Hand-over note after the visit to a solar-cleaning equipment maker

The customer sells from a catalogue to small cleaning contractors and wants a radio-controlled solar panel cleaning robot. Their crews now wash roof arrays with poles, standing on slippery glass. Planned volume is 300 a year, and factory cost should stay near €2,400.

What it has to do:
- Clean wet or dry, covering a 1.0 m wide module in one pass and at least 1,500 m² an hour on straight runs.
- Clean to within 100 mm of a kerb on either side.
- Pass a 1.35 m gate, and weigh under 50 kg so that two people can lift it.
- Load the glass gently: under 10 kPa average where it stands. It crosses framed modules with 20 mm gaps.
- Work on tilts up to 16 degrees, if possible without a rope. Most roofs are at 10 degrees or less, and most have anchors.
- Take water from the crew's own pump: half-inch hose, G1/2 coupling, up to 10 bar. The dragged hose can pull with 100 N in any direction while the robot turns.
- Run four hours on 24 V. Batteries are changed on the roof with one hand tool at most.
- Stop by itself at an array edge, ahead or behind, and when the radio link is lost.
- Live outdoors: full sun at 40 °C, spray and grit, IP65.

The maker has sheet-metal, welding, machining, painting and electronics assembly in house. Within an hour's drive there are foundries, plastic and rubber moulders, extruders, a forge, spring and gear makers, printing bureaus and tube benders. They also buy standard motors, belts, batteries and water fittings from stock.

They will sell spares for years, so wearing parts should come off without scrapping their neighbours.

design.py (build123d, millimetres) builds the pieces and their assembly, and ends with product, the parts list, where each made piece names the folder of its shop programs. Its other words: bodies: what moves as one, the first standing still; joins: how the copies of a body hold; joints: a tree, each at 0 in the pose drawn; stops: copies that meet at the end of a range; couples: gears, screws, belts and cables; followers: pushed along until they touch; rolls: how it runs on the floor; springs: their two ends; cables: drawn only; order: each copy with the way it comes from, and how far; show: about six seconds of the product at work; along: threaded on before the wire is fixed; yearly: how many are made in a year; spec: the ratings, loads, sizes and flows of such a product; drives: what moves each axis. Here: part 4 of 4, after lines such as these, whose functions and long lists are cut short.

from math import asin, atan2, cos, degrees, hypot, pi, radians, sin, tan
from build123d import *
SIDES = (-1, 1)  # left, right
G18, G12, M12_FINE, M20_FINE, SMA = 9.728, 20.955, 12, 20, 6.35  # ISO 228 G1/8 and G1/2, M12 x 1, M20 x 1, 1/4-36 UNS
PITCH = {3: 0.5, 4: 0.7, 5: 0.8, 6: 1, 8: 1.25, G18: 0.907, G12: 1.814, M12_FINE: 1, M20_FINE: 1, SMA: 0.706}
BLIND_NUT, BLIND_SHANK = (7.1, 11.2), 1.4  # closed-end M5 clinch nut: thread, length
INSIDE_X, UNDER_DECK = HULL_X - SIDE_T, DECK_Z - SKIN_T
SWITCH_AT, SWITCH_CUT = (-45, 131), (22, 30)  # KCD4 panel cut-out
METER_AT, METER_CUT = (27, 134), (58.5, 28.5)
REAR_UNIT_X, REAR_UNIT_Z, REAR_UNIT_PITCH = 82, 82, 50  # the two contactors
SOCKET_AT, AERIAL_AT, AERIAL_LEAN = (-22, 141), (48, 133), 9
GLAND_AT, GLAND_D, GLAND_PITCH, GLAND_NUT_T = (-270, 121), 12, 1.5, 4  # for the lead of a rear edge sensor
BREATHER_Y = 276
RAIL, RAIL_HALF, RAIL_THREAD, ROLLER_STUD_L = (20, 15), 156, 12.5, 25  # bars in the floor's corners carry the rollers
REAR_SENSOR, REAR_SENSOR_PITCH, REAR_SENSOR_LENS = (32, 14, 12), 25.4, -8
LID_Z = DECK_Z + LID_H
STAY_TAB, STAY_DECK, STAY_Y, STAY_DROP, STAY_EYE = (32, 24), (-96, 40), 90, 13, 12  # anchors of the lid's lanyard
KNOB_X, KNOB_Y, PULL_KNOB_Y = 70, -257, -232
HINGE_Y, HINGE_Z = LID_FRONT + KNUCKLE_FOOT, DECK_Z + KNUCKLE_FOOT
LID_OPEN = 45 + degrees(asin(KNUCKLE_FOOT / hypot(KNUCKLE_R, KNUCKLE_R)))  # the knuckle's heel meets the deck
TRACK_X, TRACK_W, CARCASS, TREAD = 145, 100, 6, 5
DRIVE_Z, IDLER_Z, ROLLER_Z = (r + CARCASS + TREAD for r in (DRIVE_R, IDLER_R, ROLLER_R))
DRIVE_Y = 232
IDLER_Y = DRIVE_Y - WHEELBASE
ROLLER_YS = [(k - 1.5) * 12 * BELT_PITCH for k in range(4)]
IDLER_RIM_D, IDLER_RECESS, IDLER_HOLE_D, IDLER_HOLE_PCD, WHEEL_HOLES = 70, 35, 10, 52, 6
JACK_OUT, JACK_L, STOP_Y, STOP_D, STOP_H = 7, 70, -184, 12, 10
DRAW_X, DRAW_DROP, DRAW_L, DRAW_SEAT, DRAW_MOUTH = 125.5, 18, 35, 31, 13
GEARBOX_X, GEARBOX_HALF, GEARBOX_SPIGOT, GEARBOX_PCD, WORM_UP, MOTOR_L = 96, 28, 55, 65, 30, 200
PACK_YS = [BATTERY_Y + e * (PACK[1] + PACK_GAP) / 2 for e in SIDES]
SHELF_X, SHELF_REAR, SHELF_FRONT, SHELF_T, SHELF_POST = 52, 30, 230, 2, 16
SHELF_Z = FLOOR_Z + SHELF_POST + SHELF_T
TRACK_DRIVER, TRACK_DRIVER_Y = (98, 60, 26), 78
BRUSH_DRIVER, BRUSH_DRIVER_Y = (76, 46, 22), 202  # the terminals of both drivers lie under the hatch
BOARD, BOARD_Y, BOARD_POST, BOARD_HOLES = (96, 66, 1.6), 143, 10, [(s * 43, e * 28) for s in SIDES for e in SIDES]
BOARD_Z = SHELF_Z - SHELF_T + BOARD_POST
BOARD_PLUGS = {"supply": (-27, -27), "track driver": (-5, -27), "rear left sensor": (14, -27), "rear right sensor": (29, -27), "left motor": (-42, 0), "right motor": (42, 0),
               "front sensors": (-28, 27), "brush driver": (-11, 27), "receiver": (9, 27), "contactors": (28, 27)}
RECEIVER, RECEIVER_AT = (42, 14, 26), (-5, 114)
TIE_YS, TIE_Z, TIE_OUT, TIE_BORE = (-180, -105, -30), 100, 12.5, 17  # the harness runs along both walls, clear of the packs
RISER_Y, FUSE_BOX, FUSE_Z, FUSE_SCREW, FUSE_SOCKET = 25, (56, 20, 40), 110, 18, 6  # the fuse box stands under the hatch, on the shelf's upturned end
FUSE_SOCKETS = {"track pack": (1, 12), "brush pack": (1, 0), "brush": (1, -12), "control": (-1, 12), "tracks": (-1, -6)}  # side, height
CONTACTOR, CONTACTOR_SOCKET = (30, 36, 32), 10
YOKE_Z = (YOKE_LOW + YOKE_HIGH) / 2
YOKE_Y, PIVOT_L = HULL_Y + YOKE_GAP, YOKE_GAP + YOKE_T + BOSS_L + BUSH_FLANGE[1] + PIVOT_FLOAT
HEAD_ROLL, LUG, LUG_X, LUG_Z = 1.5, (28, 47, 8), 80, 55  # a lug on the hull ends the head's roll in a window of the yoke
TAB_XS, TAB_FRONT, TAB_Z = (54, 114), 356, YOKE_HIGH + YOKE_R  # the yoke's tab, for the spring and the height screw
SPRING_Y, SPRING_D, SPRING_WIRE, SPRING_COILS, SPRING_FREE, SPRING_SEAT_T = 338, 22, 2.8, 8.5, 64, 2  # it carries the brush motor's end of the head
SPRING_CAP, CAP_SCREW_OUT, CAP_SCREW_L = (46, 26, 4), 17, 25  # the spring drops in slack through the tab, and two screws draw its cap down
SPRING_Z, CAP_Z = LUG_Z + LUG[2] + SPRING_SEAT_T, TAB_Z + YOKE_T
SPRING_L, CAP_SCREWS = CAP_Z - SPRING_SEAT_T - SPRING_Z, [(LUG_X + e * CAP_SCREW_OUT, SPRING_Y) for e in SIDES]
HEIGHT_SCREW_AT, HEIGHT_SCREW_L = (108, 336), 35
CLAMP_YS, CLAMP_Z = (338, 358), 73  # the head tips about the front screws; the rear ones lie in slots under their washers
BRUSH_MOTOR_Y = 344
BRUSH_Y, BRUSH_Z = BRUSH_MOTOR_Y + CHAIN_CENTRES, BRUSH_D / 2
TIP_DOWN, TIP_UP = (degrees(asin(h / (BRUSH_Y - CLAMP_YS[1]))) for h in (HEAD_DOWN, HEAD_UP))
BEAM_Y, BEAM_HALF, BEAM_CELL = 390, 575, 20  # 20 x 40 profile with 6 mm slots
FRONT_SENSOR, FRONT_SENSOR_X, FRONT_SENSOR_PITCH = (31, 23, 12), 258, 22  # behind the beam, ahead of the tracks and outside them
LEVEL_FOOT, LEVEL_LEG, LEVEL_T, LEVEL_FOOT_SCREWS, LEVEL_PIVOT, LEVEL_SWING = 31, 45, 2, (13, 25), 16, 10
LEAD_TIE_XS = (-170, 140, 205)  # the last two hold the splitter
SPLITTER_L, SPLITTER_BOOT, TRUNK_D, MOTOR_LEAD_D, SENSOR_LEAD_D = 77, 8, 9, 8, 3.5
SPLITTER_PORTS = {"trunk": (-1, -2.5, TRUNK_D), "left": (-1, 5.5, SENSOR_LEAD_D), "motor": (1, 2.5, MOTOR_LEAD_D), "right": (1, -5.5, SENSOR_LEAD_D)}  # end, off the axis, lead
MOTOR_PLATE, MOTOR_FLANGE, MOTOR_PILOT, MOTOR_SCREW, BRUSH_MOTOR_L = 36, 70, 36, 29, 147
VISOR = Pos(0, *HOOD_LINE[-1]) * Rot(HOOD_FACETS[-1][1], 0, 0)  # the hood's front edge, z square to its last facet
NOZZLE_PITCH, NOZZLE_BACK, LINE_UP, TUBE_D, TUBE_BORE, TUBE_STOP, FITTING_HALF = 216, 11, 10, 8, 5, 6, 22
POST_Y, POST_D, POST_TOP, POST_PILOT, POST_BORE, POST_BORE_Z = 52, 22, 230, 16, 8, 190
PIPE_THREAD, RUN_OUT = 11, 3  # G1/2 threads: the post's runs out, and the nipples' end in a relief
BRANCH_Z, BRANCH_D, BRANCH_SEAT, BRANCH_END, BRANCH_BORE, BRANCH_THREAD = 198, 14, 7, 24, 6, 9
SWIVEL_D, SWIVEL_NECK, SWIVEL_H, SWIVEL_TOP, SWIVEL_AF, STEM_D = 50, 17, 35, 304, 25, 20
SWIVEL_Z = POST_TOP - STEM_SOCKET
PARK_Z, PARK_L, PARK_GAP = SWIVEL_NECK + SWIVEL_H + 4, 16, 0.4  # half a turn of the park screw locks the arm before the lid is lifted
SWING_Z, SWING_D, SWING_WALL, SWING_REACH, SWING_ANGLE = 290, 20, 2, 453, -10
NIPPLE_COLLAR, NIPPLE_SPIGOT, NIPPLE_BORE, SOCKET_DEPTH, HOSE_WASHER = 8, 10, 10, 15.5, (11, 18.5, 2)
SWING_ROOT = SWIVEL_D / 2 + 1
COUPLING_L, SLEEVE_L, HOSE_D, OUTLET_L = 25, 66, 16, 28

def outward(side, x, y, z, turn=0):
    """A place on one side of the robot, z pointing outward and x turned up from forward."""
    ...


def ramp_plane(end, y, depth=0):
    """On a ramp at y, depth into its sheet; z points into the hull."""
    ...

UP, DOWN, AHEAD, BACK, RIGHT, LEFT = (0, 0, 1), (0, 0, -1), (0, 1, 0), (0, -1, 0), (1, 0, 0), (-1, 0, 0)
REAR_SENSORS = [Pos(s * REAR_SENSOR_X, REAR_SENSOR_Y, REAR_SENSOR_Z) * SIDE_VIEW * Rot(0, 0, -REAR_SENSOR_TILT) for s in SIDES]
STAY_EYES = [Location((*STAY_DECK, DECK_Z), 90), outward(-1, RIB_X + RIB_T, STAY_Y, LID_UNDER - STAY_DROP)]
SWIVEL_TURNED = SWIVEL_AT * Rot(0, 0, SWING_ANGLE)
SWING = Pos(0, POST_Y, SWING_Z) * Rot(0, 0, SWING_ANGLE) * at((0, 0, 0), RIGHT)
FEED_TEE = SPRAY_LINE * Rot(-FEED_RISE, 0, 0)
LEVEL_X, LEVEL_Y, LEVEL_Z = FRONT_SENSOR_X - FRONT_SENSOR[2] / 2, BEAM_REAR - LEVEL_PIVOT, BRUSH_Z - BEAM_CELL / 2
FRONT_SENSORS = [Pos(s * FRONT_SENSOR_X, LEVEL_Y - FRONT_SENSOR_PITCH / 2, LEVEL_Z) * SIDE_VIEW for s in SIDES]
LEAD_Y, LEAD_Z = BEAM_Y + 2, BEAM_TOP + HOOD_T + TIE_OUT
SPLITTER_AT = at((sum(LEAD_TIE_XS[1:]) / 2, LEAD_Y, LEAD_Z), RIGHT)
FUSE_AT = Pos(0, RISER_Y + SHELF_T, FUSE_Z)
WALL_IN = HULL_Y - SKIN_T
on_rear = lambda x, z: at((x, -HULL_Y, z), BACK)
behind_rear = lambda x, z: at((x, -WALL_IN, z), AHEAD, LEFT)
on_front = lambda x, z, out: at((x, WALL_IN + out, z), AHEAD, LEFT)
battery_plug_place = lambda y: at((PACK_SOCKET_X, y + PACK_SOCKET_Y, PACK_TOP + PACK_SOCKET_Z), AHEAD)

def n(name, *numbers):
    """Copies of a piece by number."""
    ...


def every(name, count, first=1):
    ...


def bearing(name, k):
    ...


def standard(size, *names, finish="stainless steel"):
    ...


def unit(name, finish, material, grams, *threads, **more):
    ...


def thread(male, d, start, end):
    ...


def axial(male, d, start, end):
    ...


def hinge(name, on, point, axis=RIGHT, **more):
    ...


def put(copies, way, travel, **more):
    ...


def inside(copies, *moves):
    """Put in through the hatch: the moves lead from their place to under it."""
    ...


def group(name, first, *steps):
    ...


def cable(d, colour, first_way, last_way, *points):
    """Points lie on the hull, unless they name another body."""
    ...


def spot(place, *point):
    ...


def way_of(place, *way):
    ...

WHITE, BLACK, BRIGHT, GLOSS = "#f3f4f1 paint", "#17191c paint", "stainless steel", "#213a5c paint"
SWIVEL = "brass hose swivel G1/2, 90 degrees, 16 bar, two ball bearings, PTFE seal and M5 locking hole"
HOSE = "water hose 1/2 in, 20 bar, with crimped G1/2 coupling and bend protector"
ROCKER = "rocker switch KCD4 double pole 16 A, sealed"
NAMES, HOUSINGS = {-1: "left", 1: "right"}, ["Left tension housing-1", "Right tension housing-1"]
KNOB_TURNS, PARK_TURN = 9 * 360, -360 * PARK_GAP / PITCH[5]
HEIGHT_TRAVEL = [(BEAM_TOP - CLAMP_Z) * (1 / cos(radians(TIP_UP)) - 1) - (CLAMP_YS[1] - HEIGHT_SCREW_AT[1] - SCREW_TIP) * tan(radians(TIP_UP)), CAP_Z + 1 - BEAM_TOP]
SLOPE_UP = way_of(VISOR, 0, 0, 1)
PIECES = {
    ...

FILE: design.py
    "Swivel body": unit(SWIVEL, "brass", "brass", 600, thread(False, G12, (SWING_ROOT - RUN_OUT, 0, SWING_Z - SWIVEL_Z), (SWING_ROOT - SOCKET_DEPTH, 0, SWING_Z - SWIVEL_Z)),
                        thread(False, 5, (SWIVEL_D / 2, 0, PARK_Z), (STEM_D / 2, 0, PARK_Z))),
    "Hose coupling": unit(HOSE, "brass", "brass", 85, axial(False, G12, RUN_OUT, SOCKET_DEPTH)),
    "Hose sleeve": unit(HOSE, "#19b868 plastic", "TPE", 11),
    "Hose washer": unit("flat sealing washer G1/2, 11 x 18.5 x 2 EPDM", "black rubber", "rubber EPDM", 0.4),
    "Outlet fitting": unit("push-in fitting PC 8 x G1/8 with sealed thread", "brass", "brass", 24, axial(True, G18, 0, -7)),
    "Feed tee": unit("push-in union tee PE 8", "black plastic", "PBT", 11),
    "Nozzle tee": unit("push-in branch tee PB 8 x G1/8 with sealed thread", "black plastic", "PBT", 15, axial(True, G18, -LINE_UP, -LINE_UP - 8)),
    "Nozzle elbow": unit("push-in elbow PL 8 x G1/8 with sealed thread", "black plastic", "PBT", 12, axial(True, G18, -LINE_UP, -LINE_UP - 8)),
    "Nozzle": unit("deflector spray nozzle, 130 degrees wide, 1.2 mm, in a G1/8 female body with cap nut", "brass", "brass", 20, axial(False, G18, 0, -8)),
    "Tube clip": unit("nylon half saddle clip 8 mm", "white plastic", "PA6", 0.5),
    "Tee clip": unit("nylon half saddle clip 13.6 mm", "white plastic", "PA6", 0.6),
    "Star knob": unit("star knob 26 mm with stud M5 x 16", "black plastic", "PA6", 8, axial(True, 5, 0, -16)),
    "Slot nut": unit("T-nut M5 for 6 mm slot", "zinc steel", "steel", 2.3, axial(False, 5, -0.6, -5)),
    "Sensor slot nut": unit("T-nut M3 for 6 mm slot", "zinc steel", "steel", 2.6, axial(False, 3, -0.6, -5)),
    "Pivot bush": unit("polymer flanged plain bearing ISO 3547, 20 x 23 x 11.5", "dark grey plastic", "PA6-GF30", 2.5),
    "Pivot washer": unit("wide washer DIN 440 M8", "blackened steel", "stainless steel", 13),
    "Breather": unit("breather drain M12 x 1 with membrane and O-ring, IP66", "black plastic", "PA6", 2, axial(True, M12_FINE, 0, 5)),
    "Battery": unit("lithium-ion battery 24 V 26 Ah with BMS protection and thermistor, XT60 socket and carrying strap", "#2b5fb0 plastic", "ABS", 3900),
    "Battery plug": unit("plug XT60 60 A", "yellow plastic", "PA6", 5),
    "Fuse holder": unit("covered fuse box 32 V with keyed sockets, blade fuses 30 A, 15 A and 3 A on separate feeds, and negative bus", "black plastic", "PA6", 90, *[thread(False, 4, (s * FUSE_SCREW, 0, 0), (s * FUSE_SCREW, 8, 0)) for s in SIDES]),
    "Contactor": unit("sealed contactor 24 V 70 A with keyed sockets, coil 2 W", "black plastic", "PBT", 110, *[thread(False, 5, (e * REAR_UNIT_PITCH / 2, 0, 0), (e * REAR_UNIT_PITCH / 2, 0, 9)) for e in SIDES]),
    "Switch case": unit(ROCKER, "#2a2c30 plastic", "PA6", 14),
    "Switch rocker": unit(ROCKER, "#e0281e plastic", "PC", 3),
    "Battery meter": unit("LCD battery meter 61 x 33 mm, 8 to 70 V", "#59636b plastic", "ABS", 21),
    "Track driver": unit("dual H-bridge motor driver 24 V, 2 x 20 A with current limit and thermal cut-out, PWM input", "#22252a paint", "aluminium", 190),
    "Brush driver": unit("H-bridge motor driver 24 V 20 A with current limit, current-sense output and thermal cut-out, PWM input", "#22252a paint", "aluminium", 100),
    "Receiver": unit("radio receiver 2.4 GHz 5 V with two-way serial port, telemetry to the handset, and a failsafe stop relay for 24 V 2 A", "black plastic", "ABS", 16),
    "Edge sensor": unit("photoelectric sensor 32 x 14 x 12 with background suppression, 3 mm spot, 30 to 200 mm on black, 24 V, NPN output, IP67", "black plastic", "PBT", 10),
    "Front edge sensor": unit("ultrasonic sensor 31 x 23 x 12, 20 to 250 mm, 24 V, NPN output, IP67", "black plastic", "PBT", 12),
    "Lead splitter": unit("overmoulded splitter junction 24 V 20 A, one lead of 2 x 2.5 + 4 x 0.34 mm2 to one of 2 x 2.5 and two of 3 x 0.34, IP67", "black plastic", "TPU", 30),
    "Gland nut": unit("gland lock nut M12 x 1.5", "black plastic", "PA6", 1, {**axial(False, GLAND_D, 0, GLAND_NUT_T), "pitch": GLAND_PITCH}),
    "Head socket": unit("panel socket M20, 2 poles of 20 A and 4 signal poles, IP65", "nickel", "zinc", 18, axial(True, M20_FINE, 0, 17)),
    "Socket nut": unit("panel nut M20 x 1", "nickel", "brass", 4, axial(False, M20_FINE, 0, 3)),
    "Head plug": unit("cable plug M20, 2 poles of 20 A and 4 signal poles, IP65, with locking ring and a gland for one cable of 7 to 9.5 mm", "nickel", "zinc", 38, axial(False, M20_FINE, 11, 17)),
    "Dust cap": unit("tethered dust cap M20", "black rubber", "rubber", 4),
    "Aerial socket": unit("SMA bulkhead socket with O-ring and pigtail, IP67", "brass", "brass", 4, axial(True, SMA, 0, 11)),
    "Aerial nut": unit("SMA panel nut 1/4-36", "brass", "brass", 0.5, axial(False, SMA, 0, 2)),
    "Aerial": unit("elbow whip antenna 2.4 GHz, SMA", "black plastic", "TPE", 10, axial(False, SMA, 6, 11)),
    "Keeper washer": unit("wide washer DIN 9021 M4", BRIGHT, "stainless steel", 0.8),
    "Shaft washer": unit("wide washer DIN 9021 M5", BRIGHT, "stainless steel", 1.5),
    **{f"Seal M{d}": unit(f"bonded sealing washer M{d}, stainless with NBR lip", finish, "stainless steel", grams) for d, finish, grams in ((5, "blackened steel", 0.4), (6, BRIGHT, 0.5))},
    **{name: unit("blind self-clinching nut M5", BRIGHT, "stainless steel", 1.8, axial(False, 5, -BLIND_SHANK, BLIND_NUT[0] - BLIND_SHANK)) for name in ("Deck nut", "Foot nut")},
    "Shelf standoff": unit(f"blind self-clinching standoff M4 x {SHELF_POST}", BRIGHT, "stainless steel", 4, axial(False, 4, SHELF_POST, SHELF_POST - 6.5)),
    "Hinge pin": unit("spring pin ISO 8752 4 x 50", BRIGHT, "stainless steel", 3),
    "Axle pin": unit("spring pin ISO 8752 4 x 28", BRIGHT, "stainless steel", 1.7),
    "Cross pin": unit("spring pin ISO 8752 5 x 40", BRIGHT, "stainless steel", 3.9),
    "Hub pin": unit("spring pin ISO 8752 5 x 18", BRIGHT, "stainless steel", 1.8),
    "Stay eye": unit("crimped eye M5 for 2 mm wire rope", BRIGHT, "stainless steel", 1.2),
    "Cable tie": unit("self-adhesive mount 20 x 20 with 4.8 mm nylon tie, UV stable", "black plastic", "PA6", 2),
    **standard("ORING 45x2", "Adapter O-ring", finish="black rubber"),
    **standard("BEARING 6900", "Roller inner ring", "Roller outer ring"),  # all bearings are stainless and sealed, 2RS
    **standard("BEARING 6901", "Idler inner ring", "Idler outer ring", "End inner ring", "End outer ring"),
    **standard("ISO7380 M3x8", "Driver screw", "Board screw"),
    **standard("ISO7380 M3x6", "Sensor screw", finish="blackened steel"),
    **standard("ISO7380 M3x16", "Tab screw", finish="blackened steel"),
    **standard("ISO7380 M3x20", "Level screw", finish="blackened steel"),
    **standard("ISO7380 M4x6", "Cover screw"),
    **standard("ISO7380 M4x8", "Keeper screw", "Shelf screw", "Fuse screw"),
    **standard("ISO7380 M4x10", "Clip screw"),
    **standard("ISO7380 M5x8", "Hood screw"),
    **standard("ISO7380 M5x10", "Handle screw"),
    **standard("ISO7380 M5x10", "Rear screw", finish="blackened steel"),
    **standard("ISO7380 M5x12", "Shaft screw"),
    **standard("ISO7380 M5x14", "Stay screw"),
    **standard("ISO7380 M5x16", "Foot screw"),
    **standard("ISO7380 M6x16", "Plate screw", "Stop screw"),
    **standard("ISO7380 M5x20", "Arm screw"),
    **standard("ISO4762 M4x12", "Case screw"),
    **standard("ISO4762 M5x12", "Bracket screw"),
    **standard("ISO4762 M5x16", "Motor screw"),
    **standard(f"ISO4762 M5x{CAP_SCREW_L}", "Spring screw", finish="blackened steel"),
    **standard("ISO4762 M6x14", "Adapter screw"),
    **standard("ISO4762 M6x16", "Clamp screw", "Gearbox screw"),
    **standard(f"ISO4762 M6x{DRAW_L}", "Draw screw"),
    **standard("ISO4762 M8x45", "Pivot screw", finish="blackened steel"),
    **standard("ISO4026 M4x4", "Set screw"),
    **standard(f"ISO4026 M5x{PARK_L}", "Park screw", finish="blackened steel"),
    **standard(f"ISO4026 M6x{ROLLER_STUD_L}", "Roller stud"),
    **standard(f"ISO4026 M6x{HEIGHT_SCREW_L}", "Height screw", finish="blackened steel"),
    **standard(f"ISO4017 M6x{JACK_L}", "Jack screw"),
    **standard("ISO10511 M3", "Level nut"),
    **standard("ISO10511 M4", "Clip nut"),
    **standard("ISO7040 M5", "Stay nut"),
    **standard("ISO4032 M5", "Knob nut"),
    **standard("ISO4032 M6", "Jack nut"),
    **standard("DIN315 M6", "Wing nut"),
    **standard("ISO7089 M3", "Level washer"),
    **standard("ISO7089 M5", "Hood washer"),
    **standard("ISO7089 M6", "Clamp washer", "Draw washer"),
    **standard("GLAND M12", "Sensor gland", finish="black plastic"),
    **standard("CLINCH M3", "Driver nut"),
    **standard("STUD M6x16", "Axle stud"),
    **standard(f"STANDOFF M3x{BOARD_POST}", "Board standoff"),
    **standard("ROD M6x120", "Battery rod"),
}

BODIES = {
    "hull": ["Hull tub-1"],
    "lid": ["Lid-1", "Lid frame-1", "Lid gasket-1", "Lid stiffener-1", *every("Lid rib", 2), *every("Lid knuckle", 2), "Stay eye-2", "Stay screw-2", "Stay nut-2", "Star knob-3", *every("Knob nut", 2), "Seal M5-5",
            "Post foot-1", *every("Foot screw", 4), *every("Foot nut", 4), "Post-1", "Post branch-1", "Outlet fitting-1", "Swivel stem-1"],
    "hose swivel": ["Swivel body-1", "Swing arm-1", *every("Swing nipple", 2), *every("Hose washer", 2), "Hose coupling-1", "Hose sleeve-1"],
    "park screw": ["Park screw-1"],
    "yoke": ["Yoke-1", "Yoke boss-1", *every("Pivot bush", 2), *every("Yoke pad", 2), "Spring plug-2", "Spring cap-1", *every("Spring screw", 2)],
    "height screw": ["Height screw-1"],
    "head": ["Beam-1", "Left bracket-1", "Right bracket-1", *every("Clamp washer", 4), *every("Clamp screw", 4), *every("Bracket screw", 4), *every("Slot nut", 9), "Left arm-1", "Right arm-1", *every("Arm screw", 4),
             *n("End outer ring", 3, 4), "Brush motor-1", *every("Motor screw", 4), "Chain-1", "Case gasket-1", "Chain case-1", *every("Case screw", 2), "Hood-1", *every("Hood washer", 5), *every("Hood screw", 5),
             "Feed tee-1", *every("Nozzle tee", 4), *every("Nozzle elbow", 2), *every("Short tube", 2), *every("Long tube", 4), *every("Nozzle", 6), *every("Tube clip", 4), "Tee clip-1", *every("Clip screw", 5), *every("Clip nut", 5),
             *every("Wear strip", 2), *every("Sensor bracket", 2), *every("Sensor slot nut", 4), *every("Sensor screw", 4), *every("Cable tie", 3, 7), "Lead splitter-1"],
    "brush motor": ["Brush motor shaft-1", "Sprocket-1", "Set screw-1"],
    "brush": ["Brush roller-1", *every("Brush plug", 2), "Idle stub-1", "Drive stub-1", *every("Cross pin", 2), "Stub key-1", "Sprocket-2", "Set screw-2", *n("End inner ring", 3, 4), "Shaft washer-3", "Shaft screw-3"],
}

JOINTS = [
    hinge("head roll", "hull", (0, YOKE_Y, YOKE_Z), AHEAD, moves="yoke", range=[-HEAD_ROLL, HEAD_ROLL]),
    {"name": "height screw", "type": "screw", "on": "yoke", "moves": "height screw", "at": [*HEIGHT_SCREW_AT, TAB_Z], "axis": list(UP), "pitch": PITCH[6], "range": [360 * mm / PITCH[6] for mm in HEIGHT_TRAVEL], "comes_out": True},
    hinge("brush height", "yoke", (0, CLAMP_YS[1], CLAMP_Z), moves="head", range=[-TIP_DOWN, TIP_UP], holds_by=["Clamp washer-1", "Yoke-1"]),  # it hangs on the height screw; the clamp screws then lock it
    hinge("brush motor", "head", (BEAM_HALF, BRUSH_MOTOR_Y, BRUSH_Z)),  # the motor also slides in its slots to tighten the chain, and is drawn as set
    hinge("brush", "head", (0, BRUSH_Y, BRUSH_Z)),
    hinge("lid", "hull", (0, HINGE_Y, HINGE_Z), LEFT, range=[0, LID_OPEN], after={"left knob": KNOB_TURNS, "right knob": KNOB_TURNS, "park screw": PARK_TURN}),
    hinge("hose swivel", "lid", (0, POST_Y, SWING_Z), UP, holds_by="load"),
    {"name": "park screw", "type": "screw", "on": "hose swivel", "moves": "park screw", "at": list(spot(SWIVEL_TURNED, STEM_D, 0, PARK_Z)), "axis": list(way_of(SWIVEL_TURNED, 1, 0, 0)), "pitch": PITCH[5], "range": [PARK_TURN, 0]},
]
COUPLES = [{"follows": "brush", "drive": "brush motor", "between": ["Sprocket-2", "Sprocket-1"], "belt": "Chain-1"}]
JOINS = [
    *[[a, b, "weld"] for a in every("Hull side", 2) for b in ("Hull tub-1", "Deck-1")],  # TIG
    ["Deck-1", "Hull tub-1", "weld"], ["Post-1", "Post foot-1", "weld"], ["Post branch-1", "Post-1", "weld"],
    ["Battery tray-1", "Hull tub-1", "weld"],  # four plug welds from above, after the rails and housings
    *[[c, "Hull tub-1", "weld"] for c in [*every("Axle rail", 2), "Pivot block-1", "Roll stop-1"]],  # all round, watertight
    *[[c, other, "weld"] for k, c in enumerate(HOUSINGS, 1) for other in ("Hull tub-1", f"Hull side-{k}")],  # from outside, round the ramp's notch and the side's window, watertight
    ["Lid frame-1", "Lid-1", "weld"],  # all round its window; the groove to the front flange is filled, and the other three are stitched
    ["Tray boss-1", "Battery tray-1", "weld"], ["Lid stiffener-1", "Lid-1", "weld"],  # the stiffener too is welded all round, so that the foot's screws end outside the hull
    ["Yoke boss-1", "Yoke-1", "weld"], *[[c, "Yoke boss-1", "press"] for c in every("Pivot bush", 2)], *[[c, "Swing arm-1", "weld"] for c in every("Swing nipple", 2)],
    *[[a, b, "weld"] for a in every("Lid rib", 2) for b in ("Lid-1", "Lid frame-1", "Lid stiffener-1")],
    *[[c, "Deck-1", "press"] for c in every("Deck nut", 6)], *[[c, "Lid stiffener-1", "press"] for c in every("Foot nut", 4)],
    *[[c, "Hull tub-1", "press"] for c in every("Shelf standoff", 4)],
    *[[c, "Electrics shelf-1", "press"] for c in every("Driver nut", 8) + every("Board standoff", 4)],
    ["Lid gasket-1", "Lid frame-1", "glue"], ["Receiver-1", "Hull tub-1", "glue"], *[[c, "Hood-1", "glue"] for c in every("Cable tie", 3, 7)],  # self-adhesive
    *[[c, "Lead splitter-1", "tie"] for c in n("Cable tie", 8, 9)],
    ["Switch case-1", "Hull tub-1", "snap"], ["Battery meter-1", "Hull tub-1", "snap"],  # both bezels are also bedded in silicone
    ["End outer ring-3", "Left arm-1", "press"], ["End outer ring-4", "Right arm-1", "press"], ["End inner ring-3", "Idle stub-1", "press"], ["End inner ring-4", "Drive stub-1", "press"],
    ["Cross pin-1", "Brush plug-1", "press"], ["Cross pin-2", "Drive stub-1", "press"],
    ["Swivel stem-1", "Post-1", "glue"], ["Swing nipple-1", "Swivel body-1", "glue"],  # locking pipe thread sealant
    ["Hose sleeve-1", "Hose coupling-1", "crimp"],
    ["Shaft screw-3", "Idle stub-1", "glue"],  # thread locker; so on every screw without a lock nut, but the clamp, height, draw, park and motor screws, which have a nylon patch
]
SPRAY_RUN = ["Nozzle elbow-1", "Long tube-1", "Nozzle tee-1", "Long tube-2", "Nozzle tee-2", "Short tube-1", "Feed tee-1", "Short tube-2", "Nozzle tee-3", "Long tube-3", "Nozzle tee-4", "Long tube-4", "Nozzle elbow-2"]
JOINS += [[a, b, "press"] for a, b in zip(SPRAY_RUN, SPRAY_RUN[1:])]  # a collet and an O-ring in each fitting grip the tube
WHEELS, MOUNTING, RUNNING_GEAR, LEVELLING = [], [], [], []
for k, s in enumerate(SIDES, 1):
    side, out, inward = NAMES[s], (s, 0, 0), (-s, 0, 0)
    rollers, pair, hub_pins = range(4 * k - 3, 4 * k + 1), (2 * k - 1, 2 * k), every("Hub pin", WHEEL_HOLES, WHEEL_HOLES * (k - 1) + 1)
    BODIES[f"{side} knob"] = n("Star knob", k)
    BODIES[f"{side} track"] = [f"{name}-{k}" for name in ("Drive wheel", "Drive hub", "Drive shaft", "Gearmotor output", "Wheel collar", "End inner ring", "Shaft washer", "Shaft screw")] + n("Drive key", *pair) + hub_pins
    BODIES[f"{side} idler"] = n("Idler", k) + n("Idler outer ring", *pair)
    BODIES[f"{side} front sensor"] = n("Front edge sensor", k) + [c for name in ("screw", "washer", "nut") for c in n(f"Level {name}", *pair)]
    JOINTS.append(hinge(f"{side} front sensor", "head", (s * LEVEL_X, LEVEL_Y, LEVEL_Z), range=[-LEVEL_SWING, LEVEL_SWING], holds_by=[f"Front edge sensor-{k}", f"Sensor bracket-{k}"]))
    LEVELLING += [put(n("Front edge sensor", k), out, 10), put(n("Level screw", *pair), out, 24), put(n("Level washer", *pair), inward, 8), put(n("Level nut", *pair), inward, 8)]
    JOINTS += [{"name": f"{side} knob", "type": "screw", "on": "hull", "moves": f"{side} knob", "at": [s * KNOB_X, KNOB_Y, LID_Z], "axis": list(UP), "pitch": PITCH[5], "range": [0, KNOB_TURNS], "comes_out": True},
               hinge(f"{side} track", "hull", (s * TRACK_X, DRIVE_Y, DRIVE_Z), LEFT),
               hinge(f"{side} idler", "hull", (s * TRACK_X, IDLER_Y, IDLER_Z), LEFT)]  # jack screw and draw screw also slide its axle in the slots to tension the track; it is drawn as set
    COUPLES.append({"follows": f"{side} idler", "drive": f"{side} track", "between": [f"Idler-{k}", f"Drive wheel-{k}"], "belt": f"Track-{k}"})
    WHEELS.append([f"{side} track", f"Drive wheel-{k}"])
    JOINS += [[c, f"Hull side-{k}", "press"] for c in every("Axle stud", 3, 3 * k - 2)] + [[c, f"Drive {name}-{k}", "press"] for c in hub_pins for name in ("hub", "wheel")]
    JOINS += [[c, f"Hull side-{k}", "glue"] for c in every("Cable tie", 3, 3 * k - 2) + every("Cover screw", 6, 6 * k - 5)]  # self-adhesive; thread sealant
    JOINS += [[f"Axle rail-{k}", f"Hull side-{k}", "weld"], [f"Sensor tab-{k}", f"Track cover-{k}", "weld"], *[[f"Axle pin-{k}", f"{name}-{k}", "press"] for name in ("Draw block", "Idler axle")]]
    JOINS += [[c, f"Handle-{k}", "weld"] for c in n("Handle foot", *pair)] + [[c, f"Idler-{k}", "press"] for c in n("Idler outer ring", *pair)]
    JOINS += [[f"Deck knuckle-{k}", "Deck-1", "weld"], [f"Lid knuckle-{k}", "Lid-1", "weld"], [f"Hinge pin-{k}", f"Deck knuckle-{k}", "press"], [f"Shaft seal-{k}", f"Motor adapter-{k}", "press"],
              [f"End outer ring-{k}", f"Track plate-{k}", "press"], *[[f"Battery {name}-{k}", "Battery tray-1", "glue"] for name in ("pad", "divider")],
              [f"Battery plug-{k}", f"Battery-{k}", "press"]]  # the plug holds by its sprung contacts
    MOUNTING += [
        group(f"{side} cover", n("Track cover", k), put(n("Sensor tab", k), DOWN, 10), put(n("Edge sensor", k), out, 25), put(n("Tab screw", *pair), out, 20)), put([f"@{side} cover"], out, 30), put(every("Cover screw", 6, 6 * k - 5), out, 12),
        group(f"{side} handle", n("Handle", k), put(n("Handle foot", *pair), DOWN, 8)), put([f"@{side} handle"], UP, 10), put(n("Handle screw", *pair), UP, 14),
        put(n("Roller stud", *rollers), out, 20), put(n("Roller axle", *rollers) + every("Plate spacer", 3, 3 * k - 2), out, 16),
        group(f"{side} axle", n("Idler axle", k), put(n("Draw block", k), inward, 20), put(n("Axle pin", k), AHEAD, 32)), put([f"@{side} axle"], out, 28), put(n("Draw washer", k), BACK, 45), put(n("Draw screw", k), BACK, 80),
        group(f"{side} drive", [f"Track gearmotor-{k}", f"Gearmotor output-{k}"], put(n("Motor adapter", k), out, 10), put(every("Adapter screw", 4, 4 * k - 3), out, 25), put(n("Shaft seal", k) + n("Adapter O-ring", k), out, 12)),
        inside([f"@{side} drive"], (-s * 20, 0, 0), (0, 0, 6), (-s * 26, 0, 0), (0, -95, 0)), put(every("Seal M6", 4, 4 * k - 3), out, 5), put(every("Gearbox screw", 4, 4 * k - 3), out, 20),
    ]
    RUNNING_GEAR += [
        group(f"{side} shaft", n("Drive shaft", k), put(n("Drive key", *pair), DOWN, 8)), put([f"@{side} shaft"], out, 90),
        group(f"{side} wheel", n("Drive wheel", k), put(n("Drive hub", k), inward, 55), put(hub_pins, inward, 45)), put([f"@{side} wheel"], out, 120), put(n("Wheel collar", k), out, 20),
        group(f"{side} idler", n("Idler", k), put(bearing("Idler", 2 * k - 1), inward, 50), put(n("Idler spacer", k), out, 90), put(bearing("Idler", 2 * k), out, 50)),
        put([f"@{side} idler"], out, 130), put(n("Idler sleeve", k), out, 65),
    ]
    for j, (r, y) in enumerate(zip(rollers, ROLLER_YS), 1):
        name = f"{side} roller {j}"
        BODIES[name] = n("Roller", r) + n("Roller outer ring", 2 * r - 1, 2 * r)
        JOINTS.append(hinge(name, "hull", (s * TRACK_X, y, ROLLER_Z), LEFT))
        COUPLES.append({"follows": name, "drive": f"{side} track", "between": [f"Roller-{r}", f"Drive wheel-{k}"], "belt": f"Track-{k}"})
        JOINS += [[c, f"Roller-{r}", "press"] for c in n("Roller outer ring", 2 * r - 1, 2 * r)]
        RUNNING_GEAR += [group(name, n("Roller", r), put(bearing("Roller", 2 * r - 1), inward, 12), put(n("Roller tube", r), out, 95), put(bearing("Roller", 2 * r), out, 12)), put([f"@{name}"], out, 110)]
    RUNNING_GEAR += [
        put(n("Roller spacer", *rollers), out, 10), {"put": n("Track", k), "in_place": "wound"},  # endless: it is slipped on from the side, with the draw screw backed off and the idler forward
        group(f"{side} plate", n("Track plate", k), put(bearing("End", k), out, 10), put(n("Keeper washer", k) + n("Tension stop", k), out, 5), put(n("Keeper screw", k) + n("Stop screw", k), out, 20)),
        put([f"@{side} plate"], out, 30), put(every("Plate screw", 7, 7 * k - 6) + n("Shaft washer", k), out, 20), put(n("Shaft screw", k), out, 16),
        group(f"{side} jack", n("Jack screw", k), put(n("Jack nut", k), AHEAD, 50)), put([f"@{side} jack"], BACK, 50),
    ]

ORDER = [
    {"put": ["Hull tub-1"]}, put(every("Shelf standoff", 4), DOWN, 20), put(["Pivot block-1"], UP, 110), put(["Roll stop-1"], AHEAD, 10),
    *[step for k, s in enumerate(SIDES, 1) for step in (group(f"side {k}", n("Hull side", k), put(every("Axle stud", 3, 3 * k - 2) + n("Axle rail", k), (-s, 0, 0), 20)), put([f"@side {k}"], (s, 0, 0), 30))],
    put(HOUSINGS, UP, 140), group("tray", ["Battery tray-1"], put(["Tray boss-1"], UP, 6)), put(["@tray"], UP, 150),
    group("deck", ["Deck-1"], put(every("Deck nut", 6), DOWN, 5)), put(["@deck"], UP, 10), put(every("Deck knuckle", 2), UP, 10),
    put(["Stay eye-1"], UP, 5), put(["Stay screw-1"], UP, 15), inside(["Stay nut-1"], (0, 0, -12), (25, 0, 0)),
    *[step for k, s in enumerate(SIDES, 1) for step in (put(n("Sensor gland", k), (s, 0, 0), 12), inside(n("Gland nut", k), (-s * 50, 0, 0), (0, 50, 0)))], put(["Breather-1"], way_of(ramp_plane(1, BREATHER_Y), 0, 0, -1), 12),
    group("yoke", ["Yoke-1"], put(["Yoke boss-1"], AHEAD, 10), put(["Pivot bush-1"] + every("Yoke pad", 2), BACK, 14), put(["Pivot bush-2"], AHEAD, 14), put(["Height screw-1"], UP, 30)),
    put(["Pivot pin-1"], AHEAD, 10), put(["@yoke"], AHEAD, 50), put(["Pivot washer-1"], AHEAD, 5), put(["Pivot screw-1"], AHEAD, 50),
    put(["Spring plug-1"], UP, 60), put(["Balance spring-1"], UP, 55), put(["Spring plug-2"], UP, 10), put(["Spring cap-1"], UP, 10), put(every("Spring screw", 2), UP, 28),
    inside(["Head socket-1", "Aerial socket-1", "Receiver-1"], (0, -140, 0)), put(["Dust cap-1", "Aerial nut-1"], AHEAD, 20), put(["Socket nut-1"], AHEAD, 14),
    *[inside(n("Contactor", k), (0, 0, 20), (-s * 40, 0, 0), (0, 90, 0)) for k, s in enumerate(SIDES, 1)], put(every("Seal M5", 4), BACK, 5), put(every("Rear screw", 4), BACK, 14), put(["Switch case-1", "Switch rocker-1"], BACK, 35), put(["Battery meter-1"], BACK, 25),
    *MOUNTING, *RUNNING_GEAR,
    *[inside(every("Cable tie", 3, 3 * k - 2), (-s * 55, 0, 0)) for k, s in enumerate(SIDES, 1)],
    group("electrics", ["Electrics shelf-1"], put(every("Driver nut", 8) + every("Board standoff", 4), DOWN, 14), put(["Track driver-1", "Brush driver-1", "Control board-1"], UP, 10), put(every("Driver screw", 8) + every("Board screw", 4), UP, 12),
          put(["Fuse holder-1"], UP, 40), put(every("Fuse screw", 2), BACK, 12)),
    inside(["@electrics"], (0, 0, 15), (0, -70, 0)), put(every("Shelf screw", 4), UP, 12),
    put(["Battery rod-1"] + every("Battery pad", 2) + every("Battery divider", 2), UP, 140), put(every("Battery", 2), UP, 140), put(["Battery clamp-1"], UP, 40), put(["Wing nut-1"], UP, 30), put(every("Battery plug", 2), AHEAD, 14),
    group("brush", ["Brush roller-1"], put(["Brush plug-1"], LEFT, 40), put(["Brush plug-2"], RIGHT, 40), put(["Idle stub-1"], LEFT, 45), put(["Drive stub-1"], RIGHT, 45), put(every("Cross pin", 2), AHEAD, 45)),
    group("left arm", ["Left arm-1"], put(bearing("End", 3), RIGHT, 10)),
    group("right arm", ["Right arm-1"], put(bearing("End", 4), LEFT, 10), put(["Brush motor-1", "Brush motor shaft-1"], LEFT, 40), put(every("Motor screw", 4), RIGHT, 20)),
    group("spray line", SPRAY_RUN[:1], *[put([copy], RIGHT, 20) for copy in SPRAY_RUN[1:]]),
    group("hood", ["Hood-1"], put(["@spray line"], SLOPE_UP, 14), put(every("Nozzle", 6), way_of(VISOR, 0, 0, -1), 10), put(every("Tube clip", 4) + ["Tee clip-1"], SLOPE_UP, 20), put(every("Clip screw", 5), SLOPE_UP, 12), put(every("Clip nut", 5), way_of(VISOR, 0, 0, -1), 10), put(every("Cable tie", 3, 7), UP, 10), put(["Lead splitter-1"], RIGHT, 90)),
    group("chain case", ["Chain case-1"], put(every("Wear strip", 2), LEFT, 32)),
    group("head", ["Beam-1"], *[put([copy], RIGHT, 2 * BEAM_HALF + 10) for copy in n("Sensor slot nut", 1, 2) + every("Slot nut", 9) + n("Sensor slot nut", 3, 4)],
          put(["Left bracket-1", "Right bracket-1"] + every("Sensor bracket", 2), BACK, 10), put(every("Bracket screw", 4) + every("Sensor screw", 4), BACK, 20), *LEVELLING,
          put(["@left arm"], LEFT, 10), put(n("Arm screw", 1, 2), LEFT, 24), put(["@brush"], RIGHT, 12), put(["Shaft washer-3"], LEFT, 6), put(["Shaft screw-3"], LEFT, 16), put(["@right arm"], RIGHT, 45), put(n("Arm screw", 3, 4), RIGHT, 24),
          put(["Stub key-1"], AHEAD, 8), put(every("Sprocket", 2), RIGHT, 26), put(every("Set screw", 2), UP, 8), {"put": ["Chain-1"], "in_place": "wound"},  # closed by its connecting link
          put(["Case gasket-1"], RIGHT, 35), put(["@chain case"], RIGHT, 35), put(every("Case screw", 2), RIGHT, 40),
          put(["@hood"], UP, 60), put(every("Hood washer", 5), UP, 5), put(every("Hood screw", 5), UP, 12)),
    put(["@head"], AHEAD, 70), put(n("Clamp washer", 1, 2), LEFT, 5), put(n("Clamp washer", 3, 4), RIGHT, 5), put(n("Clamp screw", 1, 2), LEFT, 20), put(n("Clamp screw", 3, 4), RIGHT, 20),
    put(["Head plug-1", "Aerial-1"], AHEAD, 14),
    group("post", ["Post foot-1"], put(["Post-1"], UP, 8), put(["Post branch-1"], AHEAD, 8)),
    group("stiffener", ["Lid stiffener-1"], put(every("Foot nut", 4), DOWN, 5)), group("arm", ["Swing arm-1"], *[put(n("Swing nipple", k), way_of(SWING, 0, 0, s), 14) for k, s in enumerate(SIDES, 1)]),
    group("lid", ["Lid-1"], put(every("Lid knuckle", 2), AHEAD, 5), put(["Lid frame-1"], DOWN, 12), put(["@stiffener"], DOWN, 15), put(every("Lid rib", 2), DOWN, 10), put(["Lid gasket-1"], DOWN, 30),
          put(["Stay eye-2"], LEFT, 5), put(["Stay screw-2"], LEFT, 15), put(["Stay nut-2"], RIGHT, 10), put(["@post"], UP, 5), put(every("Foot screw", 4), UP, 20), put(["Outlet fitting-1"], AHEAD, 12),
          put(["Swivel stem-1", "Swivel body-1"], UP, 14), put(["Seal M5-5"], UP, 5), put(["Knob nut-1"], UP, 5), put(["Star knob-3"], UP, 20), put(["Knob nut-2"], DOWN, 10)),
    put(["@lid"], UP, 25), put(["Hinge pin-1"], LEFT, 55), put(["Hinge pin-2"], RIGHT, 55), put(n("Star knob", 1, 2), UP, 20),
    *[put(copies, way_of(SWING, 0, 0, 1), 30) for copies in (["Park screw-1"], ["Hose washer-1"], ["@arm"], ["Hose washer-2"], ["Hose coupling-1", "Hose sleeve-1"])],
]

# Supply rails. The two 24 V 26 Ah packs share only their negative, so either may be changed by itself.
#   24 V tracks: rear pack, 4 mm2, 30 A fuse, left contactor, track driver; 18 A at full load.
#   24 V brush: front pack, 4 mm2, 15 A fuse, 2.5 mm2, right contactor, brush driver; 9 A at full load.
#   24 V control: rear pack, 3 A fuse, rocker, 0.5 mm2 to the meter and the control board; 1.4 A.
#   24 V armed: from the board through the receiver's stop relay, for both contactors' coils and both brakes; 0.8 A.
#     The rocker, the handset's stop and loss of radio each drop contactors and brakes without the microcontroller, which can drop them too.
#   24 V sensors: from the board through a resettable 0.3 A fuse; 0.1 A.
#   5 V: the board's regulator, 0.15 A, for the microcontroller, the receiver and the encoders.
# Loads
#   Track motors, 9 A and limited to 20 A each: track driver, 2 x 2.5 mm2. Their brakes (0.3 A each) and encoders: board J5 and J6, six cores.
#   Brush motor, 9 A and limited to 20 A: brush driver, 2 x 2.5 mm2 through the head's socket, plug and splitter.
#     The board reads its current on J3 and stops it after 2 s above 9 A; the protector in its winding stands behind that.
#   Rear edge sensors: board J7 and J8, three cores through a gland. Front edge sensors: J9, through the head's plug and splitter. All four inputs bear 24 V.
#   Contactors: J10. Receiver: J4, serial both ways, and a coaxial lead to the aerial.
#   Drivers: board J2 and J3. J3 also reads the brush's pack: the board sends the volts of both packs to the handset, and stops the tracks if the brush stops or its pack is low.
fuse_socket = lambda name, y=0: spot(FUSE_AT, FUSE_SOCKETS[name][0] * (FUSE_BOX[0] / 2 + FUSE_SOCKET), FUSE_BOX[1] / 2 + y, FUSE_SOCKETS[name][1])
fuse_return = lambda z: spot(FUSE_AT, FUSE_SCREW, FUSE_BOX[1] + FUSE_SOCKET, z)
contactor_socket = lambda s, x, z: spot(behind_rear(s * REAR_UNIT_X, REAR_UNIT_Z), -s * x, CONTACTOR[1] / 2 + CONTACTOR_SOCKET, z)
switch_tab = lambda x, y: spot(on_rear(*SWITCH_AT), x, y, -29)
meter_tab = lambda x: spot(on_rear(*METER_AT), x, 0, -19)
TERMINAL_Z = SHELF_Z + 16
track_terminal = lambda x: (x, TRACK_DRIVER_Y - TRACK_DRIVER[1] / 2 + 6, TERMINAL_Z)
brush_terminal = lambda x: (x, BRUSH_DRIVER_Y - BRUSH_DRIVER[1] / 2 + 6, TERMINAL_Z)
board_plug = lambda name, x=0: (BOARD_PLUGS[name][0] + x, BOARD_Y + BOARD_PLUGS[name][1], BOARD_Z + BOARD[2])
motor_lead = lambda s, y: (s * (GEARBOX_X - 14), DRIVE_Y - MOTOR_L + y, DRIVE_Z + WORM_UP + 33)
pack_lead = lambda k, x: spot(battery_plug_place(PACK_YS[k]), x, 0, 26)
tied = lambda s, out, up: [(s * (INSIDE_X - TIE_OUT + out), y + e * 8, TIE_Z + up) for y in TIE_YS for e in SIDES]
splitter_port = lambda name: ("head", spot(SPLITTER_AT, SPLITTER_PORTS[name][1], 0, SPLITTER_PORTS[name][0] * (SPLITTER_L / 2 + SPLITTER_BOOT)))
front_lead = lambda s: (f"{NAMES[s]} front sensor", spot(FRONT_SENSORS[s > 0], 0, FRONT_SENSOR[1] - BEAM_CELL / 2, 0))
head_plug = lambda x, y, z: spot(on_front(*SOCKET_AT, 0), x, y, z)
on_swing = lambda reach, drop: ("hose swivel", spot(SWING * Pos(0, 0, reach), 0, -drop, 0))
FEED_D = {-1: 4.5, 1: 3.7}
CABLES = [
    *[cable(4.5, colour, AHEAD, LEFT, pack_lead(0, e * 4), (83 + e * 3, -110, 132), (85 + e * 3, -50, 134), (74 + e * 4, 10, 136), (56 + e * 3, 33 + e * 3, 130), fuse_socket("track pack", e * 4)) for colour, e in (("red", -1), ("black", 1))],
    *[cable(4.5, colour, AHEAD, LEFT, pack_lead(1, e * 4), (62 + e * 4, 8, 130), (55 + e * 4, 31 + e * 3, 117), fuse_socket("brush pack", e * 4)) for colour, e in (("red", -1), ("black", 1))],
    *[cable(FEED_D[s], "red", UP, (-s, 0, 0), contactor_socket(s, 6, 24), (s * 98, -266, 127), (s * 122, -230, 113), *tied(s, 2.6, 3.2), (s * 122, 6, 103), (s * 102, 25, 102), (s * 70, 25, 101), (s * 50, 34, 100), fuse_socket(name))
      for s, name in zip(SIDES, ("tracks", "brush"))],
    *[cable(FEED_D[s], "red", UP, DOWN, contactor_socket(s, -6, 24), (s * 86, -266, 130), (s * 112, -238, 117), *tied(s, -2.6, 3.2), (s * 117, 8, 90), (s * 106, 34, 64), *onward)
      for s, onward in zip(SIDES, ([(-70, 46, 56), (-46, 44, 68), (-26, 47, 73), track_terminal(-12)], [(80, 62, 54), (56, 110, 76), (42, 152, 94), (28, 180, 84), brush_terminal(24)]))],
    cable(4.5, "black", DOWN, DOWN, spot(FUSE_AT, 0, FUSE_BOX[1] / 2, -FUSE_BOX[2] / 2 - FUSE_SOCKET), track_terminal(4)),
    cable(3.7, "black", AHEAD, DOWN, fuse_return(4), (19, 120, 110), (17, 174, 92), brush_terminal(16)),
    cable(2, "black", AHEAD, DOWN, fuse_return(-4), (8, 85, 98), (-20, 112, 80), board_plug("supply", 1.3)),
    cable(2, "red", AHEAD, RIGHT, switch_tab(-5, -6), (-62, -252, 116), (-106, -236, 90), *tied(-1, -1.3, -4.8), (-119, 8, 106), (-102, 25, 116), (-66, 25, 120), fuse_socket("control", -4)),
    cable(2, "red", AHEAD, DOWN, switch_tab(-5, 6), (-62, -246, 124), (-104, -242, 104), *tied(-1, 1.3, -4.8), (-124, 16, 70), (-104, 58, 56), (-66, 98, 62), (-40, 114, 78), board_plug("supply", -1.3)),
    cable(2, "red", AHEAD, BACK, switch_tab(-5, 6), (-30, -258, 140), (10, -262, 136), meter_tab(-2)),
    cable(2, "black", AHEAD, RIGHT, meter_tab(2), (20, -250, 128), (-60, -242, 134), (-112, -228, 110), *tied(-1, 0, -1), (-120, 6, 110), (-102, 25, 122), (-66, 27, 128), fuse_socket("control", 4)),
    *[cable(3, "grey", UP, DOWN, contactor_socket(s, 0, 10), (s * 98, -288, 126), (s * 118, -278, 106), (s * 128, -240, 97), *tied(s, 4.6, -1.6), (s * 129, 16, 68), (s * 108, 70, 50), (s * 62, 130, 62), *onward, board_plug("contactors", s * 2.5))
      for s, onward in zip(SIDES, ([(-30, 156, 88), (14, 168, 84)], [(42, 164, 82)]))],
    *[cable(6, "black", UP, (s, 0, 0), track_terminal(s * 28), (s * 40, 56, 105), (s * 56, 48, 134), motor_lead(s, 13)) for s in SIDES],
    *[cable(4.5, "grey", (-s, 0, 0), DOWN, motor_lead(s, 28), (s * 48, 85, 132), (s * 42, 140, 90), board_plug(f"{NAMES[s]} motor")) for s in SIDES],
    cable(3, "grey", UP, DOWN, board_plug("track driver"), (-12, 124, 82), (-4, 112, 90), (4, 102, 77), (0, 103, TERMINAL_Z)),
    cable(3, "grey", UP, DOWN, board_plug("brush driver"), (-8, 178, 78), (-2, 212, 78), (0, BRUSH_DRIVER_Y + BRUSH_DRIVER[1] / 2 - 5, TERMINAL_Z)),
    cable(4, "grey", UP, AHEAD, board_plug("receiver"), (6, 205, 102), (RECEIVER_AT[0], WALL_IN - RECEIVER[1], RECEIVER_AT[1])),
    cable(2, "black", BACK, AHEAD, (RECEIVER_AT[0] + 15, WALL_IN - RECEIVER[1], RECEIVER_AT[1]), (29, 268, 122), spot(on_front(*AERIAL_AT, 0), 0, 0, -9)),
    *[cable(SENSOR_LEAD_D, "black", way_of(place, 1, 0, 0), DOWN, spot(place, REAR_SENSOR[0] / 2, 0, 0), (s * 222, -241, 144), (s * 203, -235, 134), (s * 188, -259, 123), *[(s * x, *GLAND_AT) for x in (172, 160, 133, 126)], (s * 111, -266, 116), (s * 106, -250, 108), (s * 119, -214, 101),
            *tied(s, -4.4, -1.8), (s * 112, 14, 72), (s * 92, 44, 46), (s * 60, 84, 56), *onward, board_plug(f"rear {NAMES[s]} sensor"))
      for s, place, onward in zip(SIDES, REAR_SENSORS, ([(-40, 96, 78), (-2, 106, 82)], [(40, 106, 80)]))],
    cable(6, "black", UP, AHEAD, brush_terminal(-18), (-18, 196, 90), (-19, 248, 128), head_plug(-3, 0, -10)),
    cable(4, "grey", UP, AHEAD, board_plug("front sensors"), (-29, 200, 112), (-27, 255, 138), head_plug(3.5, 0, -10)),
    # One round cable leaves the head's plug; it parts in the splitter on the beam
    cable(TRUNK_D, "black", AHEAD, RIGHT, head_plug(0, 0, 52), (15, 398, 142), splitter_port("trunk")),
    cable(MOTOR_LEAD_D, "black", RIGHT, RIGHT, splitter_port("motor"), ("head", (290, 388, 96)), ("head", (366, 374, 90)), ("head", spot(outward(1, BEAM_HALF, BRUSH_MOTOR_Y, BRUSH_Z), 12, 14, -BRUSH_MOTOR_L - 10))),
    cable(SENSOR_LEAD_D, "black", RIGHT, DOWN, splitter_port("right"), ("head", (248, 370, 96)), front_lead(1)),
    cable(SENSOR_LEAD_D, "black", LEFT, DOWN, splitter_port("left"), *[("head", (x, 399, 90)) for x in (60, -60)], *[("head", (LEAD_TIE_XS[0] - e * 8, LEAD_Y, LEAD_Z - 5)) for e in SIDES], ("head", (-244, 372, 94)), front_lead(-1)),
    # The lid's lanyard, 205 between its eyes
    cable(2, "grey", AHEAD, BACK, spot(STAY_EYES[0], STAY_EYE, 0, 2.1), (-96, 125, 150), (-94, 162, 145), (-82, 174, 146), ("lid", (-79, 154, 150)), ("lid", spot(STAY_EYES[1], STAY_EYE, 0, 2.1))),
    # Water: 8 mm tube from the post to the spray line, and the supply hose from the pump
    cable(TUBE_D, "black", AHEAD, way_of(FEED_TEE, 0, 1, 0), ("lid", (0, POST_Y + BRANCH_END + OUTLET_L, BRANCH_Z)), ("lid", (0, 180, 209)), (0, 300, 235), ("head", (0, 410, 208)), ("head", spot(FEED_TEE, 0, -FITTING_HALF, 0))),
    cable(HOSE_D, "#f2a21c", way_of(SWING, 0, 0, 1), DOWN, on_swing(SWING_REACH + COUPLING_L + 25, 0), on_swing(SWING_REACH + COUPLING_L + SLEEVE_L, 0), on_swing(575, 4), on_swing(680, 50), on_swing(800, 200)),
]

product = {
    "name": "Tracked solar panel cleaning robot",
    "yearly": 300,
    "pieces": PIECES,
    "bodies": BODIES,
    "joins": JOINS,
    "joints": JOINTS,
    "stops": [{"joint": "lid", "at": LID_OPEN, "between": ["Lid knuckle-1", "Deck-1"]},  # the lanyard comes taut two degrees sooner and takes the hand's force
              {"joint": "lid", "at": 0, "between": ["Lid-1", "Deck-1"]},
              *[{"joint": "brush height", "at": end, "between": ["Clamp screw-1", "Yoke-1"]} for end in (-TIP_DOWN, TIP_UP)],
              *[{"joint": "head roll", "at": s * HEAD_ROLL, "between": ["Yoke-1", "Roll stop-1"]} for s in SIDES],
              *[{"joint": f"{NAMES[s]} front sensor", "at": e * LEVEL_SWING, "between": [f"Level screw-{2 * k}", f"Sensor bracket-{k}"]} for k, s in enumerate(SIDES, 1) for e in SIDES],
              {"joint": "park screw", "at": PARK_TURN, "between": ["Park screw-1", "Swivel stem-1"]}],
    "followers": [{"joint": "brush height", "between": ["Right bracket-1", "Height screw-1"], "toward": -1}],
    "springs": [{"copy": "Balance spring-1", "from": ["hull", [LUG_X, SPRING_Y, SPRING_Z]], "to": ["yoke", [LUG_X, SPRING_Y, SPRING_Z + SPRING_L]]}],
    "couples": COUPLES,
    # Limits. The drives: 16 degrees of slope, 100 N of hose pull and the brush's drag ask 285 N of the rated 324. The board halves their speed in reverse.
    "drives": [*[{"joint": f"{NAMES[s]} track", "by": [f"Track gearmotor-{k}", f"Gearmotor output-{k}"], "rated": 12, "peak": 26, "speed": 450, "brake": True} for k, s in enumerate(SIDES, 1)],
               {"joint": "brush motor", "by": ["Brush motor-1", "Brush motor shaft-1"], "rated": 4.3, "peak": 9, "speed": 1800, "brake": False}],
    "rolls": {"along": list(AHEAD), "wheels": WHEELS},
    "cables": CABLES,
    "order": ORDER,
    "show": [{"move": {"roll": 400, "brush motor": 2160, "hose swivel": -50}, "seconds": 3, "steady": True}, {"move": {"roll": 0, "brush motor": 4320, "hose swivel": 0}, "seconds": 3, "steady": True}],
    "spec": {"grams": 44000,
             "volts": 24, "watts": 450, "run_hours": 4, "ip": 65,  # watts: all three motors at their rating; cleaning draws about 260
             "loads": [{"on": "Hose coupling-1", "newtons": 100, "way": list(DOWN)}, *[{"on": copy, "newtons": 400, "way": list(UP)} for copy in every("Handle", 2)],
                       *[{"on": copy, "newtons": 220, "way": list(way)} for copy in every("Handle", 2) for way in (AHEAD, RIGHT)],  # the safety rope
                       {"in": "Swing arm-1", "bar": 10}, *[{"joint": f"{NAMES[s]} track", "newton_metres": 26} for s in SIDES]],
             "flows": [{"of": "water", "bar": 10, "in": list(spot(SWING, 0, 0, SWING_REACH + COUPLING_L + 23)), "out": [0, POST_Y + BRANCH_END + OUTLET_L - 2, BRANCH_Z], "bore": 4.5}]},
}
